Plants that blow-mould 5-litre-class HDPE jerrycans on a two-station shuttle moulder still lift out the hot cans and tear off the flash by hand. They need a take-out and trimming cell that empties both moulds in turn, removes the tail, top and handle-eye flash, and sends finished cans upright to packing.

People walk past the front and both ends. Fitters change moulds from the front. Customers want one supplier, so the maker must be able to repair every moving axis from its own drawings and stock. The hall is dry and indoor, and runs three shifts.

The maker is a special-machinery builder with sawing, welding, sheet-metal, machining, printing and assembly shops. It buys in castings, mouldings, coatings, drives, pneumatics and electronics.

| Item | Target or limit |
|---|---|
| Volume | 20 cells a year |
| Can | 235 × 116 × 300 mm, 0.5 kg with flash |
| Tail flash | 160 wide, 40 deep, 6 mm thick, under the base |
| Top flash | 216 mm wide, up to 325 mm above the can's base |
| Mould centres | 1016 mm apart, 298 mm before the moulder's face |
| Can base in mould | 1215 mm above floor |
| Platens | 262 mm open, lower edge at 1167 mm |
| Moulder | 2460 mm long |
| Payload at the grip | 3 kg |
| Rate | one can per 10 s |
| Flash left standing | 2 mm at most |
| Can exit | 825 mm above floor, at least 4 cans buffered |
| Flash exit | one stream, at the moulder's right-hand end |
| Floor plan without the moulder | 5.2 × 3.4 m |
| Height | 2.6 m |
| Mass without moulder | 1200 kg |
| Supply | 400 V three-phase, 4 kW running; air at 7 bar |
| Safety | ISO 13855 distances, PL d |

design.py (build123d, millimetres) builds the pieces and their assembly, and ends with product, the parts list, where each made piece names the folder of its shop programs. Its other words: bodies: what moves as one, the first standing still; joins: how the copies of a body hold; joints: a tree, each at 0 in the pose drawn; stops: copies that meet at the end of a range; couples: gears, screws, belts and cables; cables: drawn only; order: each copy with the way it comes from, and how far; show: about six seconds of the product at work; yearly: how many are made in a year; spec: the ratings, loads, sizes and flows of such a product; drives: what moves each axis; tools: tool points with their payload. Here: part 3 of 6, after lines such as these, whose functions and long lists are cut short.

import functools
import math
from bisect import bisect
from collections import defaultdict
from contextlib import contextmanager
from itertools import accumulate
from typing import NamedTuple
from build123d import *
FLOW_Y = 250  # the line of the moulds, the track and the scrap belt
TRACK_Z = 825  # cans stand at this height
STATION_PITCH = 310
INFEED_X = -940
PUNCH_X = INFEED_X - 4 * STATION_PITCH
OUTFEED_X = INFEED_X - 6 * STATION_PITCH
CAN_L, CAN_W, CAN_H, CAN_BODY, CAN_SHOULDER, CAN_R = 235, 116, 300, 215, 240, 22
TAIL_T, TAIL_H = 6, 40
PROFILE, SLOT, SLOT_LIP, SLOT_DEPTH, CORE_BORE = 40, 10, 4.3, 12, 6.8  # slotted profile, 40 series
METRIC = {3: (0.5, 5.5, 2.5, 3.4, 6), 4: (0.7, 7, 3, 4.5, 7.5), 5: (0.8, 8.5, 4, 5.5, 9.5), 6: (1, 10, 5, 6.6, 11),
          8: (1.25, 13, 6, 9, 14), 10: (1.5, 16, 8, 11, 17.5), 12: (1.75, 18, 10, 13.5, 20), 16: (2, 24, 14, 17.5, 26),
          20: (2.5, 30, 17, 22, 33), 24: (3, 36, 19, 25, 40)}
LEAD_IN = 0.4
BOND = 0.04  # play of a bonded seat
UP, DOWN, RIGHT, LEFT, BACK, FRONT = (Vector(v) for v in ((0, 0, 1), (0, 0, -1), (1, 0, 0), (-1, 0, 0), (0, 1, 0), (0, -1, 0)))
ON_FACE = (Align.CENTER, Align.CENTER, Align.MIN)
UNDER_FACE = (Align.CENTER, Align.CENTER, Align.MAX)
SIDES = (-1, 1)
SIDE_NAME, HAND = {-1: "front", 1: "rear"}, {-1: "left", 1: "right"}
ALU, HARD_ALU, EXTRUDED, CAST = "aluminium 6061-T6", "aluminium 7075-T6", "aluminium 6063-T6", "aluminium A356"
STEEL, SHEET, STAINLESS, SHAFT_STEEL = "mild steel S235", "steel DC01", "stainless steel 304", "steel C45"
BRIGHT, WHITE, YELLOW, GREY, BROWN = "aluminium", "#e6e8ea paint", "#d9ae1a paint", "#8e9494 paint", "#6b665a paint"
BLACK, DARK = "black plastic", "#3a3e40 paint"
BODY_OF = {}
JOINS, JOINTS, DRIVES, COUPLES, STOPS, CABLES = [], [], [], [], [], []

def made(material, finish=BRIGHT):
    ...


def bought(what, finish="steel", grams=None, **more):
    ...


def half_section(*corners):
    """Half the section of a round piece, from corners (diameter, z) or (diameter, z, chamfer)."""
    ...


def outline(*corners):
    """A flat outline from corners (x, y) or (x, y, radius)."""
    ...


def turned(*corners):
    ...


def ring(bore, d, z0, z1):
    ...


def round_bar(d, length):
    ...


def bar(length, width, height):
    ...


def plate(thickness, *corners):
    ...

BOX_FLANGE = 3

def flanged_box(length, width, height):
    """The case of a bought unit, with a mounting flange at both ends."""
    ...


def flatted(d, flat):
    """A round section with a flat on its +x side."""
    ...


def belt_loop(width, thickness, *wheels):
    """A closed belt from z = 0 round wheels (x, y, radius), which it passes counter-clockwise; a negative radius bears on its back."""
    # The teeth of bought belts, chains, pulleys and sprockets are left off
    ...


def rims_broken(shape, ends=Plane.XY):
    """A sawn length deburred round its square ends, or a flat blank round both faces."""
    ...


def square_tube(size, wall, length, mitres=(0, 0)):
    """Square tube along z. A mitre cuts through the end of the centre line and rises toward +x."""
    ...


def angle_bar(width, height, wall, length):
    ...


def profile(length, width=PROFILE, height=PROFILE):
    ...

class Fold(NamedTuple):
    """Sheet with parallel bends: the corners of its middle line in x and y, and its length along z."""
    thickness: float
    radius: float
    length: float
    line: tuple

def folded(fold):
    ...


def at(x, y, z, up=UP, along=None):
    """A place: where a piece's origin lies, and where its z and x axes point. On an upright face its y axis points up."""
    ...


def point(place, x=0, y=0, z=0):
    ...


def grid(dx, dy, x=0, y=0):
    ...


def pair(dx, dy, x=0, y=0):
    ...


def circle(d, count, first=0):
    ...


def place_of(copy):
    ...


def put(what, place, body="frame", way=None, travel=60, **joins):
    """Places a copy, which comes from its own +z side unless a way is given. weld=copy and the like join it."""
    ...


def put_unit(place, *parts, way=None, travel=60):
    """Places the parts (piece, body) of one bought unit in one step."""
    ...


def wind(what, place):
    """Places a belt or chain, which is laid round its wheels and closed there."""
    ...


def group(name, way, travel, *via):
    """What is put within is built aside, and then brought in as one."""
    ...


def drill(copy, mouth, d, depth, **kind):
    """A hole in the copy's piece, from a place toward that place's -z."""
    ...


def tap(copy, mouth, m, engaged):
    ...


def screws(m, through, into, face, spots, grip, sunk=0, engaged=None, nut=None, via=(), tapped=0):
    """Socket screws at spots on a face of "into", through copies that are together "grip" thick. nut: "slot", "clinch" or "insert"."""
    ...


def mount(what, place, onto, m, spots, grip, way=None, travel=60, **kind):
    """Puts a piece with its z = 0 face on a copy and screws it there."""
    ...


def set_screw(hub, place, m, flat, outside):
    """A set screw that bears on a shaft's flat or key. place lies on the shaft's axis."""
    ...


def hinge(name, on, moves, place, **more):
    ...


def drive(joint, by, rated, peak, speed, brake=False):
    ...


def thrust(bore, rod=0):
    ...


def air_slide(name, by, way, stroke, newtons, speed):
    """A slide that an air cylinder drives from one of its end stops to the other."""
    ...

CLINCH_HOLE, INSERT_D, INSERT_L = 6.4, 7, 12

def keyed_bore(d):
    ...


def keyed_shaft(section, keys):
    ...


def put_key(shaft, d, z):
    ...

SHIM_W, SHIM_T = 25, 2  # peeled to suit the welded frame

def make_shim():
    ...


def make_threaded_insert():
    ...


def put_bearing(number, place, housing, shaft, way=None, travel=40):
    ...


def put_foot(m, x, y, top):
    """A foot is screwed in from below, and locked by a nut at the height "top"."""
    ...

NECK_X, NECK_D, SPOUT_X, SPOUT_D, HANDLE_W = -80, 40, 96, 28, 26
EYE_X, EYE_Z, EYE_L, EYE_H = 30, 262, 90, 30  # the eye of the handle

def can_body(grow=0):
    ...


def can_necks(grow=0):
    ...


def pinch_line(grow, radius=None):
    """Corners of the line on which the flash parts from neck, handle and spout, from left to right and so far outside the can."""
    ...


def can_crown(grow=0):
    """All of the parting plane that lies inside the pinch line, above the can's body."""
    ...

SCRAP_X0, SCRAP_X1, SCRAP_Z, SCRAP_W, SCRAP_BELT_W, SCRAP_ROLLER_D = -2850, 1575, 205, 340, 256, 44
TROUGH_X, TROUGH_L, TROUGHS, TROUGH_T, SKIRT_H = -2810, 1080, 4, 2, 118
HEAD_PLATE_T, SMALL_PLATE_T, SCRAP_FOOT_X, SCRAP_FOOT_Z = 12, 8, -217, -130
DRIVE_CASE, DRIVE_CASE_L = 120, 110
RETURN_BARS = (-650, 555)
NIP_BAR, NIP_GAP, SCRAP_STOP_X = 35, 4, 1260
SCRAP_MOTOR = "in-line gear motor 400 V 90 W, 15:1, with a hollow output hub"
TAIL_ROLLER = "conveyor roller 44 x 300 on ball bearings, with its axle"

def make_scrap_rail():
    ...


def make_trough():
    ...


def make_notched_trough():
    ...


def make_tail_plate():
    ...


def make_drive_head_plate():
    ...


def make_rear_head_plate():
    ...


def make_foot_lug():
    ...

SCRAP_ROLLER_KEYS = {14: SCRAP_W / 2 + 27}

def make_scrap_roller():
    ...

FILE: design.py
@made(ALU)
def make_nip_bar():
    """Fills the gap where the belt runs onto the head roller."""
    return bar(NIP_BAR, NIP_BAR, SCRAP_W)


@bought(TAIL_ROLLER, grams=290)
def make_tail_roller_axle():
    return turned((0, -SCRAP_W / 2), (12, -SCRAP_W / 2), (12, SCRAP_W / 2), (0, SCRAP_W / 2))


@bought(TAIL_ROLLER, grams=900)
def make_tail_roller():
    return ring(12.1, SCRAP_ROLLER_D, -150, 150)


@bought("PVC conveyor belt, 256 x 2, spliced", "#e4e6dc rubber", 5400, material="rubber")
def make_scrap_belt():
    return belt_loop(SCRAP_BELT_W, 2, (SCRAP_X0, 0, SCRAP_ROLLER_D / 2), (SCRAP_X1, 0, SCRAP_ROLLER_D / 2))


@made(EXTRUDED)
def make_drive_case():
    return square_tube(DRIVE_CASE, 4, DRIVE_CASE_L)


@bought(SCRAP_MOTOR, "#26282b paint", 4700)
def make_scrap_motor():
    with BuildPart() as motor:
        for z, size, length in ((0, DRIVE_CASE, 10), (10, 88, 75), (180, 100, 60)):
            with BuildSketch(Plane.XY.offset(z)):
                RectangleRounded(size, size, 5)
            extrude(amount=length)
        Cylinder(43, 180, align=ON_FACE)
        Cylinder(9.05, 60, align=ON_FACE, mode=Mode.SUBTRACT)
    return motor.part


@bought(SCRAP_MOTOR, grams=450)
def make_scrap_motor_shaft():
    end = 2 - DRIVE_CASE_L
    with BuildPart() as shaft:
        revolve(half_section((0, 60), (18, 60), (18, end + 50), (32, end + 50), (32, end), (0, end)), Axis.Z)
        extrude(Plane.XY.offset(end) * keyed_bore(14), 26, mode=Mode.SUBTRACT)
    return shaft.part


@made(ALU)
def make_return_hanger():
    return bar(70, 25, SMALL_PLATE_T)


@made(STAINLESS, "stainless steel")
def make_return_bar():
    return round_bar(16, SCRAP_W)


@made(EXTRUDED)
def make_conveyor_cleat():
    return angle_bar(60, 60, 6, 40)


def build_scrap_conveyor(skids):
    def side_face(s, x, z=0, along=None):
        return at(x, FLOW_Y + s * SCRAP_W / 2, SCRAP_Z + z, BACK * s, along)

    head, tail = at(SCRAP_X1, FLOW_Y, SCRAP_Z, FRONT), at(SCRAP_X0, FLOW_Y, SCRAP_Z, FRONT)
    with group("scrap conveyor", RIGHT, 1700):
        rail_y = {s: FLOW_Y + s * (SCRAP_W - PROFILE) / 2 for s in SIDES}
        rails = {s: put(make_scrap_rail, at(TROUGH_X, y, SCRAP_Z, RIGHT), way=UP) for s, y in rail_y.items()}
        head_plates = {}
        for k in range(TROUGHS):
            x = TROUGH_X + k * TROUGH_L
            trough = put(make_notched_trough if x < 0 < x + TROUGH_L else make_trough,
                         at(x + TROUGH_L, FLOW_Y, SCRAP_Z + (PROFILE + TROUGH_T) / 2, LEFT), way=UP)
            for s, y in rail_y.items():
                screws(5, trough, rails[s], at(x + TROUGH_L / 2, y, SCRAP_Z + PROFILE / 2), pair(TROUGH_L - 200, 0), TROUGH_T, nut="slot")
        axle, idler = put_unit(tail, (make_tail_roller_axle, "frame"), (make_tail_roller, "scrap idler"), way=LEFT)
        for s, make_head_plate in ((1, make_rear_head_plate), (-1, make_drive_head_plate)):
            if s < 0:
                roller = put(make_scrap_roller, head, "scrap roller")
                JOINS.append([inner, roller, "press"])
            with group(SIDE_NAME[s] + " scrap bearing", BACK * s, 60):
                head_plate = head_plates[s] = put(make_head_plate, side_face(s, SCRAP_X1))
                outer, inner = put_bearing("6002", side_face(s, SCRAP_X1), "frame", "scrap roller", FRONT * s)
                JOINS.append([outer, head_plate, "press"])
            screws(6, head_plate, rails[s], side_face(s, SCRAP_X1 - 175), pair(140, 0), HEAD_PLATE_T, nut="slot")
            lug_place = side_face(s, SCRAP_X1 + SCRAP_FOOT_X, SCRAP_FOOT_Z + 12) * Pos(0, 0, HEAD_PLATE_T)
            lug = mount(make_foot_lug, lug_place, head_plate, 6, pair(40, 0), 35, sunk=7, engaged=HEAD_PLATE_T)
            stud = point(lug_place, 0, 10, 21)
            tap(lug, at(*stud), 12, 20)
            put_foot(12, *stud)
            tail_plate = mount(make_tail_plate, side_face(s, SCRAP_X0, along=RIGHT), rails[s], 6, pair(70, 0, 110), SMALL_PLATE_T, nut="slot")
            screws(6, tail_plate, axle, side_face(s, SCRAP_X0), [(0, 0)], SMALL_PLATE_T)
        JOINS.append([inner, roller, "press"])
        put_key(roller, 14, SCRAP_ROLLER_KEYS[14])
        nip_x = SCRAP_X1 - (SCRAP_ROLLER_D + NIP_BAR) / 2 - NIP_GAP
        nip_bar = put(make_nip_bar, at(nip_x, FLOW_Y - SCRAP_W / 2, SCRAP_Z, BACK), way=UP)
        for s, head_plate in head_plates.items():
            screws(5, head_plate, nip_bar, side_face(s, nip_x), pair(0, 18), HEAD_PLATE_T, engaged=13)
        belt = wind(make_scrap_belt, at(0, FLOW_Y + SCRAP_BELT_W / 2, SCRAP_Z, FRONT))  # spliced in place
        bar_z = -SCRAP_ROLLER_D / 2 - 10
        for x in RETURN_BARS:
            hangers = [mount(make_return_hanger, side_face(s, x, -15, UP), rails[s], 6, [(15, 0)], SMALL_PLATE_T, nut="slot") for s in SIDES]
            return_bar = put(make_return_bar, at(x, FLOW_Y - SCRAP_W / 2, SCRAP_Z + bar_z, BACK), way=DOWN)
            for s, hanger in zip(SIDES, hangers):
                screws(6, hanger, return_bar, side_face(s, x, bar_z), [(0, 0)], SMALL_PLATE_T)
        face = side_face(-1, SCRAP_X1) * Pos(0, 0, HEAD_PLATE_T)
        case = put(make_drive_case, face)
        motor, shaft = put_unit(face * Pos(0, 0, DRIVE_CASE_L), (make_scrap_motor, "frame"), (make_scrap_motor_shaft, "scrap roller"), travel=130)
        screws(6, motor, head_plate, face, grid(100, 100), DRIVE_CASE_L + 10, engaged=HEAD_PLATE_T)
        mount(make_stop_station, side_face(1, SCRAP_STOP_X), rails[1], 5, STOP_STATION_SPOTS, BOX_FLANGE, nut="slot", engaged=9)
        mount(make_reset_station, side_face(-1, SCRAP_STOP_X), rails[-1], 5, STOP_STATION_SPOTS, BOX_FLANGE, nut="slot", engaged=9)
        front, rear = (side_face(s, SCANNER_X[s], SCAN_Z - SCRAP_Z) for s in SIDES)
        mount(make_safety_scanner, front * Pos(0, 0, HEAD_PLATE_T), head_plates[-1], 5, SCANNER_SPOTS, SCANNER_TAB_T, engaged=9, tapped=HEAD_PLATE_T)
        mount(make_safety_scanner, rear, rails[1], 5, SCANNER_SPOTS, SCANNER_TAB_T, nut="slot", engaged=9)
        cleats = []
        for skid in skids:
            for s in SIDES:
                x, y = place_of(skid).position.X, FLOW_Y + s * SCRAP_W / 2
                cleat = put(make_conveyor_cleat, at(x - s * 20, y, SKID_TOP, RIGHT * s), way=BACK * s)
                screws(6, cleat, rails[s], side_face(s, x), [(0, 0)], 6, nut="slot")
                cleats.append((cleat, skid, at(x, y + s * 42, SKID_TOP)))
    for cleat, skid, face in cleats:
        screws(6, cleat, skid, face, [(0, 0)], 6, engaged=8)
    hinge("scrap belt", "frame", "scrap roller", head)
    hinge("scrap idler", "frame", "scrap idler", tail)
    COUPLES.append({"follows": "scrap idler", "drive": "scrap belt", "between": [idler, roller], "belt": belt})
    drive("scrap belt", (motor, shaft), 7, 10, 560)


# ---------------------------------------------------------------- the safety scanners
# Their fields join into one that reaches 3800 from the arm's first axis: the sweep of arm, tool and can, and the distance of ISO 13855 beyond it.
SCAN_Z, SCANNER_X = 100, {-1: 1452, 1: 700}  # beside the scrap belt's motor, and on its rear rail, where the beam passes under the moulder
SCANNER_D, SCANNER_CASE_H, SCANNER_HOOD_H, SCANNER_NECK = 112, 70, 60, 20
SCANNER_TAB, SCANNER_TAB_T, SCANNER_SPAN = 18, 7, 72
SCANNER_PLUG_AT, SCANNER_PLUG_D, SCANNER_PLUG_L = (35, 32), 15, 30
SCANNER_SPOTS = pair(SCANNER_SPAN, 0, 0, SCRAP_Z - SCAN_Z)


@bought("safety laser scanner with bracket and M12 plug, 275 degrees, 5.5 m at 50 mm resolution, 120 ms, two channels, PL d, 24 V 7 W", BLACK, 1200)
def make_safety_scanner():
    """Hangs with its hood down. The origin lies on the mounting face, in the plane of the beam; y up, z outward."""
    r = SCANNER_D / 2
    with BuildPart() as scanner:
        with BuildSketch(Plane.XZ.offset(-SCANNER_NECK)):
            with Locations((0, r)):
                Circle(r)
            Rectangle(SCANNER_D, r, align=(Align.CENTER, Align.MIN))
        extrude(amount=-SCANNER_CASE_H)
        with Locations(at(0, SCANNER_NECK, r, FRONT)):
            Cone(r - 16, r - 6, SCANNER_HOOD_H, align=ON_FACE)
        with Locations(*((x, y + SCANNER_TAB / 2) for x, y in SCANNER_SPOTS)):
            Box(SCANNER_TAB, 2 * SCANNER_TAB, SCANNER_TAB_T, align=(Align.CENTER, Align.MAX, Align.MIN))
        with Locations(SCANNER_PLUG_AT):
            Cylinder(SCANNER_PLUG_D / 2, SCANNER_PLUG_L, align=UNDER_FACE)
    return scanner.part


# ---------------------------------------------------------------- the trimmer's welded frame
# The holes for deck, track and transfer beam are drilled after welding, from one datum.
POST, POST_WALL, DECK_TUBE_WALL, POST_TOP, SKID_TOP, CROSS_TOP = 80, 6, 8, 1865, 165, 668
POST_X = {-1: -2458, 1: -1351}
POST_Y = {s: FLOW_Y + s * 295 for s in SIDES}
BAY_X0, BAY_X1 = POST_X[-1] + POST / 2, POST_X[1] - POST / 2
BAY_Y0, BAY_Y1 = POST_Y[-1] + POST / 2, POST_Y[1] - POST / 2
FRAME_FRONT, FRAME_REAR, FRAME_LEFT = BAY_Y0 - POST, BAY_Y1 + POST, BAY_X0 - POST
SKID_L, SKID_FOOT = 1030, 476
ROOF_Z, ROOF_ANGLE, ROOF_WALL = 1800, 60, 6
BEARER_SPAN, BLOWER_BASE_X = 243, (BAY_X0 + BAY_X1) / 2
BEARER_X = {s: BLOWER_BASE_X + s * BEARER_SPAN / 2 for s in SIDES}
CAP_PLATE_T = 10


@made(STEEL, GREY)
def make_skid():
    return square_tube(POST, POST_WALL, SKID_L)


@made(STEEL, GREY)
def make_post(corner):
    return square_tube(POST, POST_WALL, POST_TOP - SKID_TOP)


@made(STEEL, GREY)
def make_cross_tube(level):
    return square_tube(POST, POST_WALL, BAY_X1 - BAY_X0)


@made(STEEL, GREY)
def make_deck_tube(side):
    return square_tube(POST, DECK_TUBE_WALL, BAY_X1 - BAY_X0)


@made(STEEL, GREY)
def make_side_tube():
    return square_tube(POST, POST_WALL, BAY_Y1 - BAY_Y0)


@bought("hexagon weld nut M24", grams=110)
def make_weld_nut():
    with BuildPart() as nut:
        with BuildSketch():
            RegularPolygon(20, 6, major_radius=False)
        extrude(amount=24)
    return nut.part


@made(STEEL, GREY)
def make_roof_angle():
    return angle_bar(ROOF_ANGLE, ROOF_ANGLE, ROOF_WALL, (BAY_X1 - BAY_X0 - BEARER_SPAN) / 2)


@made(STEEL, GREY)
def make_roof_bearer():
    return rims_broken(angle_bar(ROOF_ANGLE, ROOF_ANGLE, ROOF_WALL, BAY_Y1 - FRAME_FRONT))


@made(STEEL, GREY)
def make_roof_tie():
    return bar(BEARER_SPAN - 2 * ROOF_ANGLE, ROOF_ANGLE, ROOF_WALL)


@made(STEEL, "#c8cacc paint")
def make_post_cap():
    return bar(150, 130, CAP_PLATE_T)


@made(ALU)
def make_post_boss():
    return turned((30, 0), (100, 0, 1), (100, 55, 2), (70, 55, 1), (70, 40), (30, 40))


@made(STEEL, "#c8cacc paint")
def make_post_cleat():
    return angle_bar(80, 80, 8, 70)


@made(SHEET, DARK)
def make_side_sheet():
    return rims_broken(bar(FRAME_REAR - FRAME_FRONT - 100, 290, 1.5))


def build_frame():
    """Returns the frame's members by name and side."""
    frame = {}
    with group("trimmer frame", UP, 300):  # MIG welded
        for sx, x in POST_X.items():
            if sx > 0:
                for sy, y in POST_Y.items():
                    for level, top in (("low", SKID_TOP), ("deck", CROSS_TOP), ("top", POST_TOP))[:3 if sy > 0 else 2]:
                        tube = make_deck_tube.named(SIDE_NAME[sy]) if level == "deck" else make_cross_tube.named(f"{SIDE_NAME[sy]} {level}")
                        frame[level, sy] = put(tube, at(BAY_X0, y, top - POST / 2, RIGHT), weld=frame["skid", -1] if level == "low" else frame[-1, sy])
            ties = {level: [c for key, c in frame.items() if key[0] == level] for level in ("low", "deck", "top")}
            skid = frame["skid", sx] = put(make_skid, at(x, FLOW_Y - SKID_L / 2, SKID_TOP - POST / 2, BACK), way=RIGHT, weld=ties["low"])
            for sy, y in POST_Y.items():
                corner = f"{SIDE_NAME[sy]} {HAND[sx]}"
                frame[sx, sy] = put(make_post.named(corner), at(x, y, SKID_TOP), way=RIGHT * sx, travel=100,
                                    weld=[skid, *(frame[level, sy] for level in ("deck", "top") if (level, sy) in frame)])
                foot = at(x, FLOW_Y + sy * SKID_FOOT, SKID_TOP)
                drill(skid, foot, METRIC[24][3], POST)
                tap(put(make_weld_nut, foot, weld=skid), foot * Pos(0, 0, 24), 24, 24)
            frame["side", sx] = put(make_side_tube, at(x, FLOW_Y - sx * (BAY_Y1 - FLOW_Y), CROSS_TOP - POST / 2, BACK * sx), way=RIGHT * sx,
                                    travel=100, weld=[frame[sx, sy] for sy in SIDES])
        bearers = []
        for s, x in BEARER_X.items():
            start = x if s < 0 else BAY_X1
            angle = put(make_roof_angle, at(start, FRAME_FRONT + ROOF_ANGLE, ROOF_Z, LEFT), way=UP, travel=80, weld=frame[s, -1])
            bearers.append(put(make_roof_bearer, at(x, FRAME_FRONT, ROOF_Z, BACK, UP if s < 0 else LEFT), way=UP, travel=80, weld=[angle, frame["top", 1]]))
        put(make_roof_tie, at(BLOWER_BASE_X, FRAME_FRONT + ROOF_ANGLE / 2, ROOF_Z), weld=bearers)
        caps = [put(make_post_cap, at(POST_X[-1], y, POST_TOP), weld=frame[-1, sy]) for sy, y in POST_Y.items()]
        for x in POST_X.values():
            for sy in SIDES:
                put_foot(24, x, FLOW_Y + sy * SKID_FOOT, SKID_TOP + 24)
    for cap in caps:
        for spot in grid(120, 100):  # for a dust hood
            drill(cap, place_of(cap) * Pos(*spot, CAP_PLATE_T), 9, CAP_PLATE_T)
        mount(make_post_boss, place_of(cap) * Pos(0, 0, CAP_PLATE_T), cap, 6, pair(50, 0), 40, engaged=CAP_PLATE_T)
    for sx, x in POST_X.items():
        cleat = put(make_post_cleat, at(x + 35, FRAME_FRONT, SKID_TOP, LEFT), way=UP)
        screws(6, cleat, frame[sx, -1], at(x, FRAME_FRONT, SKID_TOP + 55, FRONT), pair(40, 0), 8, engaged=8)
        screws(6, cleat, frame["skid", sx], at(x, FRAME_FRONT - 50, SKID_TOP), [(0, 0)], 8, engaged=8)
    frame["bearers"] = bearers
    return frame


# ---------------------------------------------------------------- deck, nest carriages and punch; d is the distance from the flow line
DECK_W, DECK_H, DECK_T, DECK_Y0, DECK_Y1 = 470, 100, 20, -365, 700
DECK_Z = CROSS_TOP + SHIM_T
ROUND_RAIL_D, ROUND_RAIL_X, ROUND_RAIL_Z, BLOCK_H, BLOCK_L = 40, 135, 732, 40, 90  # the punch bends each rail with 640 N m
CARRIAGE_W, CARRIAGE_T, CARRIAGE_D0 = 420, 15, 140
CARRIAGE_D1 = {"front": 533, "rear": 345}
CARRIAGE_Z = ROUND_RAIL_Z + BLOCK_H
NEST_BORE, NEST_STROKE, NEST_CYLINDER, NEST_CYLINDER_L, NEST_ROD_L, NEST_CYLINDER_Z = 80, 100, 98, 145, 130, 720
CHEEK_T, CHEEK_Z = 20, 970
SHELF_T, SHELF_D0 = 15, 90
SHELF_D1 = {"front": 270, "rear": 150}
NEST_L, NEST_Z0, NEST_GAP, NEST_PLAY = 290, 968, 3, 0.5
NEST_RELIEF, PUNCH_PLAY = 1.5, 1  # the nests end so far inside the pinch line, the punches so far outside it
NEST_PLATE_Z, NEST_PLATE_T, NEST_PLATE_H = 935, 15, 120
NEST_D = SHELF_D0 - NEST_PLATE_T
PUNCH_Z, PUNCH_STROKE, PUNCH_BORE, PUNCH_CAP, PUNCH_CYLINDER_L, PUNCH_ROD_L = 1085, 100, 76, 95, 275, 60
MOUNT_W, MOUNT_H, MOUNT_PLATE_T, GUIDE_X, GUIDE_D, GUIDE_L = 250, 160, 20, 90, 16, 435
BACKING_L, BACKING_H, BACKING_T, CUTTER_ROD_L, CUTTER_L, CUTTER_SLANT = 300, 110, 15, 165, 20, 2
BLADE_L, BLADE_H, BLADE_CORNER, BLADE_ROD_Z = 260, 90, 3.5, 318
BLADE_ROD_X, EYE_ROD_X = (-85, 0, 85), (20, 52)
NEST_AIR = "compact air cylinder, 80 bore, 100 stroke, with end switches"
PUNCH_AIR = "tie-rod air cylinder, 76 bore, 100 stroke, cushioned, with end switches"
# Hoses and switch leads cross to a moving carriage in a loop of conduit, from a fixed junction box to one that rides along
JUNCTION, JUNCTION_H, CONDUIT_D = 50, 34, 28
JUNCTION_SPOTS = pair(JUNCTION + 11, 0)
PUNCH_BOXES = (at(PUNCH_X + DECK_W / 2, -30, NEST_CYLINDER_Z, RIGHT), at(PUNCH_X + 180, 25, CHEEK_Z + SHELF_T, UP, BACK))


@bought("junction box with two air bulkheads, switch sockets and a conduit gland", "#b8bcc0 plastic", 120)
def make_junction_box():
    return flanged_box(JUNCTION, JUNCTION, JUNCTION_H)


@made(ALU)
def make_deck_side():
    return bar(DECK_Y1 - DECK_Y0, DECK_T, DECK_H)


@made(ALU)
def make_deck_end(side):
    return rims_broken(bar(DECK_W, DECK_H, DECK_T), Plane.YZ)


@bought("hardened and ground shaft 40 h6 x 1065, tapped at both ends", "chrome", 10450)
def make_round_rail():
    return turned((0, 0), (ROUND_RAIL_D, 0, 1), (ROUND_RAIL_D, DECK_Y1 - DECK_Y0, 1), (0, DECK_Y1 - DECK_Y0))


@bought("linear block SC40 with a self-lubricating plain liner, 25 kN static", BRIGHT, 1400)
def make_bearing_block():
    with BuildPart() as block:
        with BuildSketch(Plane.XZ):
            add(outline((-51, 0), (-51, -62), (-24, -62), (-18, -78), (18, -78), (24, -62), (51, -62), (51, 0)))
            with Locations((0, -BLOCK_H)):
                Circle(ROUND_RAIL_D / 2 + 0.02, mode=Mode.SUBTRACT)
        extrude(amount=BLOCK_L / 2, both=True)
    return block.part


def cylinder_room(bore, rod, stroke, gland):
    return turned((0, 0), (rod + 0.1, 0), (rod + 0.1, -gland), (bore, -gland), (bore, -gland - 15 - stroke), (0, -gland - 15 - stroke))


def piston_rod(bore, rod, length, gland):
    return turned((0, length), (rod, length, 1), (rod, -gland), (bore - 0.1, -gland), (bore - 0.1, -gland - 15), (0, -gland - 15))


@bought(NEST_AIR, BRIGHT, 1900)
def make_nest_cylinder():
    with BuildPart() as body:
        with BuildSketch():
            RectangleRounded(NEST_CYLINDER, NEST_CYLINDER, 8)
            with PolarLocations(NEST_CYLINDER / 2, 4):
                with GridLocations(0, 30, 1, 2):
                    Rectangle(9, 6, mode=Mode.SUBTRACT)
        extrude(amount=-NEST_CYLINDER_L)
        add(cylinder_room(NEST_BORE, 22, NEST_STROKE, 18), mode=Mode.SUBTRACT)
        with Locations((0, 0, -NEST_CYLINDER_L)):
            Cylinder(36, 6, mode=Mode.SUBTRACT)
    return body.part


@bought(NEST_AIR, "chrome", 650)
def make_nest_piston():
    return piston_rod(NEST_BORE, 22, NEST_ROD_L, 18)


@made(ALU)
def make_push_block():
    return bar(120, 30, 70)


@made(ALU, "black anodised aluminium")
def make_carriage(side):
    return bar(CARRIAGE_W, CARRIAGE_D1[side] - CARRIAGE_D0, CARRIAGE_T)


@made(ALU, "#8d9094 aluminium")
def make_carriage_cheek():
    """x is the distance from the flow line; the transfer bars pass under its nose."""
    top = CHEEK_Z - CARRIAGE_Z - CARRIAGE_T
    return plate(CHEEK_T, (175, 0), (320, 0), (320, 90), (250, top), (SHELF_D0, top), (SHELF_D0, top - 40), (175, top - 40, 12))

@made(ALU)
def make_shelf(side):
    return bar(CARRIAGE_W, SHELF_D1[side] - SHELF_D0, SHELF_T)


@made(ALU)
def make_nest_plate():
    return bar(CARRIAGE_W, NEST_PLATE_H, NEST_PLATE_T)


@made("PA12", "#b9b2ae plastic")
def make_nest(side):
    """Backs shoulder, necks and handle, and is open wherever there is flash."""
    s, handle_d = 1 if side == "rear" else -1, HANDLE_W / 2 + NEST_PLAY
    with BuildPart() as nest:
        with Locations((0, s * (NEST_GAP + NEST_D) / 2, NEST_Z0 - TRACK_Z)):
            Box(NEST_L, NEST_D - NEST_GAP, TRACK_Z + CAN_SHOULDER - NEST_RELIEF - NEST_Z0, align=ON_FACE)
        fillet(nest.edges().filter_by(Axis.Y), 6)
        with BuildSketch(Plane.XZ.offset(-s * handle_d)):
            add(can_crown(-NEST_RELIEF))
            with Locations((EYE_X, EYE_Z)):
                SlotOverall(EYE_L + 2 * NEST_RELIEF, EYE_H + 2 * NEST_RELIEF, mode=Mode.SUBTRACT)
        extrude(amount=NEST_D - handle_d, dir=BACK * s)
        add([can_body(NEST_PLAY), *can_necks(NEST_PLAY)], mode=Mode.SUBTRACT)
    return nest.part


@made(ALU)
def make_punch_mount():
    return bar(MOUNT_W, MOUNT_H, MOUNT_PLATE_T)


@bought(PUNCH_AIR, "#9a9da1 aluminium", 3300)
def make_punch_cylinder():
    with BuildPart() as body:
        Cylinder(PUNCH_BORE / 2 + 3, PUNCH_CYLINDER_L, align=UNDER_FACE)
        with BuildSketch(Plane.XY, Plane.XY.offset(40 - PUNCH_CYLINDER_L)):
            RectangleRounded(PUNCH_CAP, PUNCH_CAP, 8)
        extrude(amount=-40)
        with Locations(*((x, y, -30) for x, y in grid(72, 72))):
            Cylinder(5, PUNCH_CYLINDER_L - 24, align=UNDER_FACE)
        add(cylinder_room(PUNCH_BORE, 22, PUNCH_STROKE, 70), mode=Mode.SUBTRACT)
    return body.part


@bought(PUNCH_AIR, "chrome", 900)
def make_punch_piston():
    return piston_rod(PUNCH_BORE, 22, PUNCH_ROD_L, 70 + PUNCH_STROKE)


@bought("flanged sintered bronze bush {}", "bronze", material="sintered bronze")
def make_bush(size):
    bore, d, length = map(int, size.split("x"))
    return turned((bore + 0.05, -length), (d + 0.02, -length, LEAD_IN), (d + 0.02, 0), (d + 6, 0), (d + 6, 2), (bore + 0.05, 2, LEAD_IN))


@bought("hardened and ground shaft 16 h6 x 435, tapped at one end", "chrome", 680)
def make_guide_rod():
    return turned((0, 0), (GUIDE_D, 0, 0.5), (GUIDE_D, GUIDE_L, 1), (0, GUIDE_L))


@made(ALU)
def make_backing_plate():
    return bar(BACKING_L, BACKING_H, BACKING_T)


@made(ALU)
def make_cutter_rod():
    return round_bar(18, CUTTER_ROD_L)


def cutter(face):
    """A punch whose face is slanted, so that it tears the warm flash off its thin pinch line from one end."""
    with BuildPart() as punch:
        extrude(face, 2 * CUTTER_L, dir=UP)
        split(bisect_by=Plane((0, 0, CUTTER_L), z_dir=UP.rotate(Axis.Y, -CUTTER_SLANT)), keep=Keep.BOTTOM)
    return punch.part


@made(HARD_ALU)
def make_top_punch():
    """Follows shoulder, neck, handle and spout, with a tongue between neck and handle. Its origin is the can's, and it is seen from behind."""
    foot = CAN_SHOULDER + PUNCH_PLAY
    line = [(-x, *rest) for x, *rest in pinch_line(PUNCH_PLAY, BLADE_CORNER)]
    return cutter(outline(*line[::-1], (BLADE_L / 2, foot), (BLADE_L / 2, foot + BLADE_H), (-BLADE_L / 2, foot + BLADE_H), (-BLADE_L / 2, foot)))


@made(HARD_ALU)
def make_eye_punch():
    with BuildSketch() as face:
        SlotOverall(EYE_L - 2 * PUNCH_PLAY, EYE_H - 2 * PUNCH_PLAY)
    return cutter(face.sketch)


HOOD = Fold(1.5, 2, 330, ((-CARRIAGE_W / 2 - 0.75, 180), (-CARRIAGE_W / 2 - 0.75, 340), (CARRIAGE_W / 2 + 0.75, 340), (CARRIAGE_W / 2 + 0.75, 180)))
# Punched flash slides off the apron into the hood, and down the chute, under the transfer bar, onto the scrap belt
APRON = Fold(1.5, 2, 240, ((SHELF_D1["rear"] + 0.75, CHEEK_Z - 1), (SHELF_D1["rear"] + 0.75, 995), (SHELF_D0 + 1.5, 1054)))
CHUTE = Fold(1.5, 2, 260, ((85, 757), (338.5, 935), (338.5, 975)))


@made(SHEET, DARK)
def make_flash_hood():
    return folded(HOOD)


@made(SHEET, DARK)
def make_flash_apron():
    return folded(APRON)


@made(SHEET, DARK)
def make_flash_chute():
    return folded(CHUTE)


def build_carriage(s, piston):
    """A carriage with the plate for its nest half. Returns its shelf, cheeks and nest plate."""
    side, out = SIDE_NAME[s], BACK * s
    body = side + " nest"

    def station(x, d, z, *ways):
        return at(PUNCH_X + x, FLOW_Y + s * d, z, *ways)

    rod_d = abs(point(place_of(piston), z=NEST_ROD_L).Y - FLOW_Y)
    block = put(make_push_block, station(0, rod_d - 15, CARRIAGE_Z - 70, UP, RIGHT * s), body)
    screws(10, block, piston, station(0, rod_d, NEST_CYLINDER_Z, -out), [(0, 0)], 30, sunk=10.2)
    top, cheek_x = CARRIAGE_Z + CARRIAGE_T, (CARRIAGE_W - CHEEK_T) / 2
    with group(side + " carriage", UP, 60):
        carriage = put(make_carriage.named(side), station(0, (CARRIAGE_D0 + CARRIAGE_D1[side]) / 2, CARRIAGE_Z), body)
        cheeks = [put(make_carriage_cheek, station(e * cheek_x - s * CHEEK_T / 2, 0, top, RIGHT * s), body, UP) for e in SIDES]
        for e, cheek in zip(SIDES, cheeks):
            screws(8, carriage, cheek, station(e * cheek_x, 247, top, DOWN), pair(0, 110), CARRIAGE_T, sunk=8.5)
    screws(8, carriage, block, station(0, rod_d - 15, CARRIAGE_Z), [(x, 0) for x in (-45, -20, 20, 45)], CARRIAGE_T, sunk=8.5)
    for bearing in (c for c, b in list(BODY_OF.items()) if b == body and c.startswith("Bearing block")):
        screws(10, carriage, bearing, place_of(bearing), grid(80, 60), CARRIAGE_T, sunk=10.2)
    shelf = put(make_shelf.named(side), station(0, (SHELF_D0 + SHELF_D1[side]) / 2, CHEEK_Z), body)
    for e, cheek in zip(SIDES, cheeks):
        screws(8, shelf, cheek, station(e * cheek_x, SHELF_D0 + 39, CHEEK_Z), pair(0, 22), SHELF_T)
    nest_plate = put(make_nest_plate, station(0, SHELF_D0, NEST_PLATE_Z + NEST_PLATE_H / 2, -out), body)
    screws(8, nest_plate, shelf, station(0, SHELF_D0, CHEEK_Z + SHELF_T / 2, -out), [(x, 0) for x in (-90, 0, 90)], NEST_PLATE_T, sunk=8.5)
    for e, cheek in zip(SIDES, cheeks):  # these take the punch's moment
        screws(8, nest_plate, cheek, station(e * cheek_x, SHELF_D0, NEST_PLATE_Z + 10, -out), [(0, 0)], NEST_PLATE_T)
    air_slide(body, (piston.replace("piston", "cylinder"), piston), out, NEST_STROKE, thrust(NEST_BORE), 300)
    return shelf, cheeks, nest_plate


def build_punch(shelf):
    def station(x, y, z, *ways):
        return at(PUNCH_X + x, y, z, *ways)

    face_y, shelf_top = FLOW_Y - SHELF_D1["front"], CHEEK_Z + SHELF_T
    punch_mount = put(make_punch_mount, station(0, face_y + MOUNT_PLATE_T, shelf_top + MOUNT_H / 2, FRONT), "front nest", UP)
    screws(10, shelf, punch_mount, station(0, face_y + MOUNT_PLATE_T / 2, shelf_top, DOWN), [(x, 0) for x in (-100, -35, 35, 100)], SHELF_T, engaged=25)
    face = station(0, face_y, PUNCH_Z, BACK)
    drill(punch_mount, station(0, face_y, PUNCH_Z, FRONT), 25, MOUNT_PLATE_T)
    cylinder, piston = put_unit(face, (make_punch_cylinder, "front nest"), (make_punch_piston, "punch"), way=FRONT, travel=80)
    screws(8, punch_mount, cylinder, face, grid(72, 72), MOUNT_PLATE_T, sunk=9)
    for e in SIDES:
        bore = station(e * GUIDE_X, face_y, PUNCH_Z, FRONT)
        drill(punch_mount, bore, 22, MOUNT_PLATE_T, reamed=True)
        put(make_bush.named("16x22x32"), bore, "front nest", press=punch_mount)
    back_y = face_y + PUNCH_ROD_L
    cutter_y = back_y + BACKING_T + CUTTER_ROD_L
    with group("punch", UP, 140):
        backing = put(make_backing_plate, station(0, back_y, PUNCH_Z + 20, BACK), "punch")
        for make, (x, origin), z, offsets in ((make_top_punch, (0, 0), TRACK_Z + BLADE_ROD_Z, BLADE_ROD_X),
                                              (make_eye_punch, (EYE_X, EYE_Z), TRACK_Z + EYE_Z, EYE_ROD_X)):
            rods = [put(make_cutter_rod, station(u, back_y + BACKING_T, z, BACK), "punch") for u in offsets]
            blade = put(make, station(x, cutter_y, TRACK_Z + origin, BACK), "punch")
            for u, rod in zip(offsets, rods):
                screws(6, backing, rod, station(u, back_y + BACKING_T, z, FRONT), [(0, 0)], BACKING_T, sunk=7)
                screws(6, blade, rod, station(u, cutter_y, z, BACK), [(0, 0)], CUTTER_L + 10, sunk=CUTTER_L + 2)
    screws(10, backing, piston, station(0, back_y, PUNCH_Z, BACK), [(0, 0)], BACKING_T, engaged=25)
    for e in SIDES:
        rod = put(make_guide_rod, station(e * GUIDE_X, back_y, PUNCH_Z, FRONT), "punch", travel=80)
        screws(8, backing, rod, station(e * GUIDE_X, back_y, PUNCH_Z, BACK), [(0, 0)], BACKING_T)
    mount(make_junction_box, PUNCH_BOXES[1], shelf, 4, JUNCTION_SPOTS, BOX_FLANGE, travel=20, via=[UP * 30, FRONT * 500])
    air_slide("punch", (cylinder, piston), BACK, PUNCH_STROKE, thrust(PUNCH_BORE), 500)


def build_deck(frame):
    side_x, middle_y, middle_z = (DECK_W - DECK_T) / 2, (DECK_Y0 + DECK_Y1) / 2, DECK_Z + DECK_H / 2
    ends, pistons, inner = {}, {}, CARRIAGE_D0 + BLOCK_L / 2
    with group("deck", FRONT, 900):
        sides = [put(make_deck_side, at(PUNCH_X + e * side_x, middle_y, DECK_Z, UP, BACK)) for e in SIDES]
        for s, y in ((1, DECK_Y1), (-1, DECK_Y0)):
            ends[s] = put(make_deck_end.named(SIDE_NAME[s]), at(PUNCH_X, y, middle_z, BACK * s))
            if s > 0:
                rails = [put(make_round_rail, at(PUNCH_X + e * ROUND_RAIL_X, y, ROUND_RAIL_Z, FRONT)) for e in SIDES]
            for e, side, rail in zip(SIDES, sides, rails):
                screws(10, ends[s], side, at(PUNCH_X + e * side_x, y, middle_z, BACK * s), pair(0, 60), DECK_T)
                screws(10, ends[s], rail, at(PUNCH_X + e * ROUND_RAIL_X, y, ROUND_RAIL_Z, BACK * s), [(0, 0)], DECK_T)
            for t, d in ((1, CARRIAGE_D1["rear"] - BLOCK_L / 2), (1, inner), (-1, inner), (-1, CARRIAGE_D1["front"] - 68)) * (s > 0):
                for e in SIDES:
                    put(make_bearing_block, at(PUNCH_X + e * ROUND_RAIL_X, FLOW_Y + t * d, CARRIAGE_Z), SIDE_NAME[t] + " nest", FRONT,
                        FLOW_Y + t * d - DECK_Y0 + 50)
        for s, y in ((-1, DECK_Y0 - DECK_T), (1, DECK_Y1 - NEST_CYLINDER_L)):
            place = at(PUNCH_X, y, NEST_CYLINDER_Z, FRONT * s)
            cylinder, pistons[s] = put_unit(place, (make_nest_cylinder, "frame"), (make_nest_piston, SIDE_NAME[s] + " nest"),
                                            way=FRONT if s < 0 else UP, travel=150)
            screws(8, ends[s], cylinder, place if s < 0 else at(PUNCH_X, DECK_Y1, NEST_CYLINDER_Z, BACK), grid(77, 77), DECK_T)
        drill(ends[-1], at(PUNCH_X, DECK_Y0 - DECK_T, NEST_CYLINDER_Z, FRONT), 25, DECK_T)
    for e, side in zip(SIDES, sides):
        for s, y in POST_Y.items():
            pad = at(PUNCH_X + e * side_x, y, CROSS_TOP)
            shim = put(make_shim, pad, way=RIGHT, travel=35)
            screws(8, [side, shim], frame["deck", s], pad, [(0, 0)], DECK_H + SHIM_T, sunk=45 + SHIM_T, engaged=10)
    mount(make_junction_box, PUNCH_BOXES[0], sides[1], 4, JUNCTION_SPOTS, BOX_FLANGE)
    for s in SIDES:
        shelf, cheeks, nest_plate = build_carriage(s, pistons[s])
        if s < 0:
            build_punch(shelf)
        face, spots = at(PUNCH_X, FLOW_Y + s * NEST_D, NEST_Z0 + 50, BACK * s), grid(NEST_L - 26, 46)
        with group(BODY_OF[shelf], BACK if s < 0 else UP, 220):
            nest = put(make_nest.named(SIDE_NAME[s]), at(PUNCH_X, FLOW_Y, TRACK_Z), BODY_OF[shelf])
            for spot in spots:
                drill(nest, face * Pos(*spot), INSERT_D, INSERT_L + 2)
                put(make_threaded_insert, face * Pos(*spot), BODY_OF[shelf], travel=20, press=nest)
        screws(6, nest_plate, nest, face, spots, NEST_PLATE_T, engaged=INSERT_L, nut="insert", via=[BACK * 450] * (s > 0))
    apron = put(make_flash_apron, at(PUNCH_X - APRON.length / 2, FLOW_Y, 0, RIGHT), "rear nest", BACK, 200)
    screws(5, apron, shelf, at(PUNCH_X, FLOW_Y + SHELF_D1["rear"], CHEEK_Z + SHELF_T / 2, BACK), pair(120, 0), APRON.thickness)
    with group("flash hood", Vector(0, *CHUTE.line[1]).sub(Vector(0, *CHUTE.line[0])).normalized(), 330):
        hood = put(make_flash_hood, at(PUNCH_X, FLOW_Y, CARRIAGE_Z + 60), "rear nest")
        put(make_flash_chute, at(PUNCH_X - CHUTE.length / 2, FLOW_Y, 0, RIGHT), "rear nest", FRONT, 170, weld=hood)
    for e, cheek in zip(SIDES, cheeks):
        screws(5, hood, cheek, at(PUNCH_X + e * CARRIAGE_W / 2, FLOW_Y + 215, 900, RIGHT * e), pair(0, 80), HOOD.thickness, tapped=CHEEK_T)


# ---------------------------------------------------------------- track and tail puller
TRACK_X0, TRACK_X1, TRACK_ANGLE, TRACK_WALL, TRACK_HALF, TRACK_POST = OUTFEED_X + 64, INFEED_X + 125, 40, 4, 45, 30
TRACK_POST_Z = CROSS_TOP - POST + 5
PULLER_X, PULLER_L, PULLER_Z, PULLER_PLATE_T, PULLER_MOTOR_D, PULLER_MOTOR_L = -1440, 240, 801, 12, 32, 110
# Rubber sleeves give 1 mm each to the tail and nip it with 500 N. Each roller has a motor of its own, so a missed tail passes between them.
PULLER_SPAN, PULLER_D, PULLER_CORE, PULLER_JOURNAL, PULLER_FLUTES = 40, 36, 22, 12, 12
PULLER_END, PULLER_FLAT, PULLER_HUB_L = PULLER_L + PULLER_PLATE_T + 2, 1.5, 22
PULLER_FLATS = [(PULLER_JOURNAL - BOND, PULLER_END, PULLER_END + 12)]
TAIL_EYE_X = INFEED_X - 3 * STATION_PITCH
PULLER_MOTOR = "planetary gear motor 32 mm, 24 V 60 W, 51:1, with a hollow output hub"


@made(STAINLESS, "stainless steel")
def make_track_rail(side):
    return angle_bar(TRACK_ANGLE, TRACK_ANGLE, TRACK_WALL, TRACK_X1 - TRACK_X0)


@made(ALU)
def make_track_post():
    return bar(TRACK_Z - 5 - TRACK_POST_Z, TRACK_POST, TRACK_POST)


def puller_plate():
    """Hangs between the track rails; the tail passes through its slot."""
    x, top, floor = TRACK_HALF - TRACK_WALL, TRACK_Z - TRACK_WALL - PULLER_Z, TRACK_Z - TAIL_H - 10 - PULLER_Z
    return plate(PULLER_PLATE_T, (-x, floor - 18), (x, floor - 18), (x, top), (6, top), (6, floor), (-6, floor), (-6, top), (-x, top))


@made(ALU)
def make_puller_bearing_plate():
    return puller_plate()


@made(ALU)
def make_puller_motor_plate():
    return puller_plate()


@made(SHAFT_STEEL, "steel")
def make_puller_roller():
    journal, start, end = PULLER_FLATS[0]
    with BuildPart() as roller:
        revolve(half_section((0, -PULLER_PLATE_T), (journal, -PULLER_PLATE_T, LEAD_IN), (journal, 2.2), (PULLER_CORE, 2.2, 1),
                             (PULLER_CORE, PULLER_L - 2.2, 1), (journal, PULLER_L - 2.2), (journal, end, LEAD_IN), (0, end)), Axis.Z)
        with Locations((journal - PULLER_FLAT, 0, start)):
            Box(journal, journal, end - start, align=ON_FACE, mode=Mode.SUBTRACT)
    return roller.part


@bought("fluted rubber roller sleeve 36 x 22 with a tapered nose, 60 Shore A", "black rubber", 150, material="rubber EPDM")
def make_puller_sleeve():
    with BuildPart() as sleeve:
        revolve(half_section((PULLER_CORE, 4), (PULLER_CORE + 4, 4), (PULLER_D, 34), (PULLER_D, PULLER_L - 4), (PULLER_CORE, PULLER_L - 4)), Axis.Z)
        with PolarLocations(PULLER_D / 2, PULLER_FLUTES, 180 / PULLER_FLUTES):
            Box(3, 3, PULLER_L, align=ON_FACE, mode=Mode.SUBTRACT)
    return sleeve.part


@bought(PULLER_MOTOR, grams=450)
def make_puller_motor():
    return turned((8.1, 0), (PULLER_MOTOR_D, 0), (PULLER_MOTOR_D, PULLER_MOTOR_L, 2), (0, PULLER_MOTOR_L), (0, 25), (8.1, 25))


@bought(PULLER_MOTOR, grams=50)
def make_puller_motor_shaft():
    end = -PULLER_PLATE_T - PULLER_HUB_L
    with BuildPart() as shaft:
        revolve(half_section((0, 25), (8, 25), (8, end + 18), (19, end + 18), (19, end), (0, end)), Axis.Z)
        extrude(Plane.XY.offset(end) * flatted(PULLER_JOURNAL, PULLER_FLAT), 13, mode=Mode.SUBTRACT)
    return shaft.part


@bought("diffuse photo eye, 24 V, PNP", BLACK, 25)
def make_photo_eye():
    return flanged_box(24, 22, 14)  # one sees the can at the infeed, one a tail that is still on


def build_track(frame):
    def along_puller(z, y=0):
        return at(PULLER_X - z, FLOW_Y + y, PULLER_Z, LEFT, UP if y else None)

    with group("track", RIGHT, 1500):
        plates, rollers, motors = [], {}, {}
        for z, inward in ((0, 1), (PULLER_L, -1)):
            with group(f"puller bearings {len(plates) + 1}", LEFT, 80):
                face = at(PULLER_X - z, FLOW_Y, PULLER_Z, LEFT * inward)
                plates.append(put(make_puller_bearing_plate, face * Pos(0, 0, -PULLER_PLATE_T)))
                for spot in pair(PULLER_SPAN, 0):
                    drill(plates[-1], face * Pos(*spot), 16, PULLER_PLATE_T, reamed=True)
                    put(make_bush.named("12x16x12"), face * Pos(*spot), press=plates[-1])
            for s in SIDES * (inward > 0):
                with group(SIDE_NAME[s] + " roller", LEFT, 60):
                    rollers[s] = put(make_puller_roller, along_puller(0, s * PULLER_SPAN / 2), SIDE_NAME[s] + " roller")
                    put(make_puller_sleeve, place_of(rollers[s]), BODY_OF[rollers[s]], travel=PULLER_L + 40, glue=rollers[s])
        with group("puller drive", LEFT, 60):
            plates.append(put(make_puller_motor_plate, along_puller(PULLER_END + PULLER_HUB_L)))
            for s, roller in rollers.items():
                face = along_puller(PULLER_END + PULLER_HUB_L + PULLER_PLATE_T, s * PULLER_SPAN / 2)
                drill(plates[-1], face, 19.5, PULLER_PLATE_T)
                motors[s] = put_unit(face, (make_puller_motor, "frame"), (make_puller_motor_shaft, BODY_OF[roller]))
                screws(3, plates[-1], motors[s][0], face * Rot(180, 0, 0), circle(26, 4, 45), PULLER_PLATE_T, engaged=8)
        for s, roller in rollers.items():
            set_screw(motors[s][1], place_of(roller) * Pos(0, 0, PULLER_END + 6), 4, (PULLER_JOURNAL - BOND) / 2 - PULLER_FLAT, 9.5)
            hinge(BODY_OF[roller], "frame", BODY_OF[roller], place_of(roller))
            drive(BODY_OF[roller], motors[s], 2.5, 6, 940)
        rails = {}
        for s in SIDES:
            rails[s] = put(make_track_rail.named(SIDE_NAME[s]), at(TRACK_X0, FLOW_Y + s * TRACK_HALF, TRACK_Z, RIGHT, DOWN if s < 0 else FRONT), way=BACK * s)
            for puller_end in plates:
                x = point(place_of(puller_end), z=PULLER_PLATE_T / 2).X
                screws(4, rails[s], puller_end, at(x, FLOW_Y + s * (TRACK_HALF - TRACK_WALL), PULLER_Z + 14, BACK * s), [(0, 0)], TRACK_WALL, engaged=6)
        for x in (INFEED_X, TAIL_EYE_X):
            eye = mount(make_photo_eye, at(x, FLOW_Y + TRACK_HALF, TRACK_Z - 22, BACK), rails[1], 4, pair(34, 0), BOX_FLANGE, engaged=5)
        drill(rails[1], place_of(eye), 10, TRACK_WALL)
    for sx, x in ((-1, FRAME_LEFT), (1, BAY_X1)):
        for s in SIDES:
            y, middle = FLOW_Y + s * (TRACK_HALF + TRACK_POST / 2), (TRACK_Z - 5 + TRACK_POST_Z) / 2
            post = mount(make_track_post, at(x, y, middle, LEFT, UP), frame["side", sx], 6, pair(36, 0, CROSS_TOP - POST / 2 - middle), TRACK_POST,
                         way=BACK * s, travel=20, engaged=10)
            screws(4, post, rails[s], at(x - TRACK_POST / 2, FLOW_Y + s * TRACK_HALF, TRACK_Z - 22, BACK * s), pair(0, 18), TRACK_POST, engaged=5)
    return rails


# ---------------------------------------------------------------- the transfer
BEAM_Z, BEAM_Y = 1245, BAY_Y1 + PROFILE / 2
PULLEY_X = {-1: BAY_X0 + 53, 1: BAY_X1 - 49}
PULLEY_Z, PULLEY_D, TIMING_BELT_W, TIMING_BELT_T, PULLEY_CHEEK_T = 1333, 76, 25, 3, 10
GUIDE_RAIL_X, GUIDE_RAIL_L, GUIDE_H = -1902, 820, 30  # profile rail size 20
GUIDE_SPAN, BLOCK_SPAN, RIB_SPAN = 56, 220, 110
SADDLE_X, SADDLE_L, SADDLE_H, SADDLE_T = -1700, 300, 140, 12
SPINE_X0, SPINE_X1, SPINE_TOP = -2480, -1390, 1335
HANGER_X = (-2435, -1435)
OPENER_L, OPENER_W, OPENER_H, ARM_D, ARM_T, BAR_STROKE = 70, 150, 50, 160, 12, 30
BAR_X0, BAR_X1, BAR_D, BAR_T, BAR_H, BAR_Z = -2630, -740, 105, 15, 80, 875
PAD_L, PAD_H, PAD_TIP_D, PAD_D = 280, 40, 40, CAN_W / 2 + 0.5
LINEAR_GUIDE = "profile rail guide, size 20, 820 long, with two sealed blocks"
TRANSFER_SERVO = "servo gear motor 230 V 400 W, 10:1 planetary, absolute encoder and brake"
IDLER = "toothed idler AT10, 24 teeth, on ball bearings, with its axle"
OPENER = "wide parallel gripper with a twin air cylinder of 25 bore, 60 stroke, with end switches"
SERVO_KEYS = {20: -PROFILE / 2 - PULLEY_CHEEK_T}
TRANSFER_BOXES = (at(SADDLE_X - STATION_PITCH / 2, POST_Y[1], POST_TOP - POST, DOWN), at(SADDLE_X, FLOW_Y + 130, SPINE_TOP + SADDLE_T))


@made(ALU)
def make_transfer_beam():
    """Solid bar, since the whole transfer hangs on one side of it."""
    return bar(2 * PROFILE, PROFILE, BAY_X1 - BAY_X0 - SHIM_T)


@bought(LINEAR_GUIDE, grams=1800)
def make_guide_rail():
    with BuildPart() as rail:
        Box(GUIDE_RAIL_L, 20, 17.5, align=ON_FACE)
        with Locations(*((0, y, 10) for y in (-10, 10))):
            Box(GUIDE_RAIL_L, 4, 4, mode=Mode.SUBTRACT)
    return rail.part


@bought(LINEAR_GUIDE, grams=300)
def make_guide_block():
    with BuildPart() as block:
        with Locations((0, 0, GUIDE_H)):
            Box(77, 44, 25.4, align=UNDER_FACE)
        Box(77, 20.1, 17.6, align=ON_FACE, mode=Mode.SUBTRACT)
        with Locations(*((0, y, 10) for y in (-10, 10))):
            Box(77, 3.9, 3.9)
    return block.part


@made(ALU)
def make_idler_cheek():
    return bar(170, 80, PULLEY_CHEEK_T)


@made(ALU)
def make_servo_cheek():
    return bar(180, 90, PULLEY_CHEEK_T)


def pulley(bore):
    half = TIMING_BELT_W / 2 + 1
    return turned((bore, -half - 2), (PULLEY_D + 8, -half - 2), (PULLEY_D + 8, -half), (PULLEY_D, -half), (PULLEY_D, half),
                  (PULLEY_D + 8, half), (PULLEY_D + 8, half + 2), (bore, half + 2))


@bought(IDLER, grams=110)
def make_idler_axle():
    half = PROFILE / 2
    return turned((0, -half), (28, -half), (28, 4 - half), (20, 4 - half), (20, half - 4), (28, half - 4), (28, half), (0, half))


@bought(IDLER, BRIGHT, 400)
def make_idler_pulley():
    return pulley(20.1)


@bought("toothed pulley AT10, 24 teeth, with flanges", BRIGHT, 400)
def make_drive_pulley():
    with BuildPart() as wheel:
        add(pulley(0))
        extrude(keyed_bore(20), PROFILE, both=True, mode=Mode.SUBTRACT)
    return wheel.part


@bought("toothed belt 25 AT10 with steel cords", "black rubber", 300, material="TPU")
def make_timing_belt():
    return belt_loop(TIMING_BELT_W, TIMING_BELT_T, *((x, 0, PULLEY_D / 2) for x in PULLEY_X.values()))


@bought(TRANSFER_SERVO, "#26282b paint", 3200)
def make_transfer_servo():
    with BuildPart() as servo:
        for z, size, length in ((0, 80, 70), (70, 60, 110)):
            with BuildSketch(Plane.XY.offset(z)):
                RectangleRounded(size, size, 6)
            extrude(amount=length)
        Cylinder(10.05, 40, align=ON_FACE, mode=Mode.SUBTRACT)
    return servo.part


@bought(TRANSFER_SERVO, grams=200)
def make_transfer_servo_shaft():
    return keyed_shaft(half_section((0, -46), (20, -46, 1), (20, 40), (0, 40)), SERVO_KEYS)


@made(ALU)
def make_saddle():
    return bar(SADDLE_L, SADDLE_H, SADDLE_T)


@made(ALU)
def make_bridge_rib():
    """Props the bridge against the saddle. x runs from the saddle toward the spine."""
    return plate(SADDLE_T, (0, 10 - SADDLE_H), (25, 10 - SADDLE_H), (165, -22), (165, 0), (0, 0))


@made(ALU)
def make_bridge():
    y0, y1 = -PROFILE, BEAM_Y + 25 - FLOW_Y
    return plate(SADDLE_T, *((x, y, 8) for x, y in grid(SADDLE_L, y1 - y0, 0, (y0 + y1) / 2)))


@made(ALU)
def make_belt_block():
    return bar(PULLEY_Z + PULLEY_D / 2 - SPINE_TOP - SADDLE_T, 50, 100)


@bought("belt clamp plate AT10 for 25 mm", "#3c3f8f aluminium", 120)
def make_belt_clamp():
    return bar(100, 50, 10)


@made(EXTRUDED)
def make_transfer_spine():
    return profile(SPINE_X1 - SPINE_X0, 2 * PROFILE)


OPENER_RODS = ((-22, 15), (8, 35))


@bought(OPENER, BRIGHT, 1100)
def make_bar_opener():
    with BuildPart() as body:
        Box(OPENER_L, OPENER_W, OPENER_H, align=ON_FACE)
        Box(OPENER_L + 20, 70, 6, align=ON_FACE)
        for s in SIDES:
            for x, z in OPENER_RODS:
                add(at(s * x, s * OPENER_W / 2, z, BACK * s) * cylinder_room(14, 12, BAR_STROKE, 60), mode=Mode.SUBTRACT)
    return body.part


@bought(OPENER, "#55585c aluminium", 380)
def make_opener_finger():
    with BuildPart() as finger:
        with Locations((0, ARM_D - 8, 2)):
            Box(OPENER_L, 16, OPENER_H - 2, align=ON_FACE)
        for x, z in OPENER_RODS:
            add(at(x, OPENER_W / 2, z, BACK) * piston_rod(14, 12, ARM_D - OPENER_W / 2 - 10, 60 + BAR_STROKE))
    return finger.part


ARM_SWEEP = 158
ARM_TOP = SPINE_TOP - PROFILE - 2 - BAR_Z


@made(ALU, "#d9dbdd aluminium")
def make_curved_arm():
    """Reaches from the opener out past the frame's post and down to the bar."""
    half, knee = OPENER_L / 2, 85
    with BuildPart() as arm:
        with BuildSketch():
            with BuildLine():
                Polyline((ARM_SWEEP - half, knee), (ARM_SWEEP - half, -BAR_H / 2), (ARM_SWEEP + half, -BAR_H / 2), (ARM_SWEEP + half, knee))
                TangentArc((ARM_SWEEP + half, knee), (half - 5, ARM_TOP), tangent=(0, 1))
                Polyline((half - 5, ARM_TOP), (-half, ARM_TOP), (-half, ARM_TOP - 50))
                TangentArc((ARM_SWEEP - half, knee), (-half, ARM_TOP - 50), tangent=(0, 1))
            make_face()
        extrude(amount=ARM_T, dir=UP)
    return arm.part


@made(ALU)
def make_straight_arm():
    return bar(ARM_TOP + BAR_H / 2, OPENER_L - 10, ARM_T)


@made(ALU)
def make_bar_spacer():
    return bar(OPENER_L - 10, BAR_H, ARM_D - BAR_D - BAR_T)


@made(ALU, "#d9dbdd aluminium")
def make_transfer_bar():
    return bar(BAR_X1 - BAR_X0, BAR_H, BAR_T)


@made("acetal (POM)", "#707276 plastic")
def make_transfer_pad():
    """Takes the can by its side and two corners. y runs from the bar toward the can."""
    x, tip, floor = PAD_L / 2, BAR_D - PAD_TIP_D, BAR_D - PAD_D
    return plate(PAD_H, (-x, 0), (x, 0), (x, tip), (CAN_L / 2 + 6, tip), (CAN_L / 2, floor, 15), (-CAN_L / 2, floor, 15), (-CAN_L / 2 - 6, tip), (-x, tip))
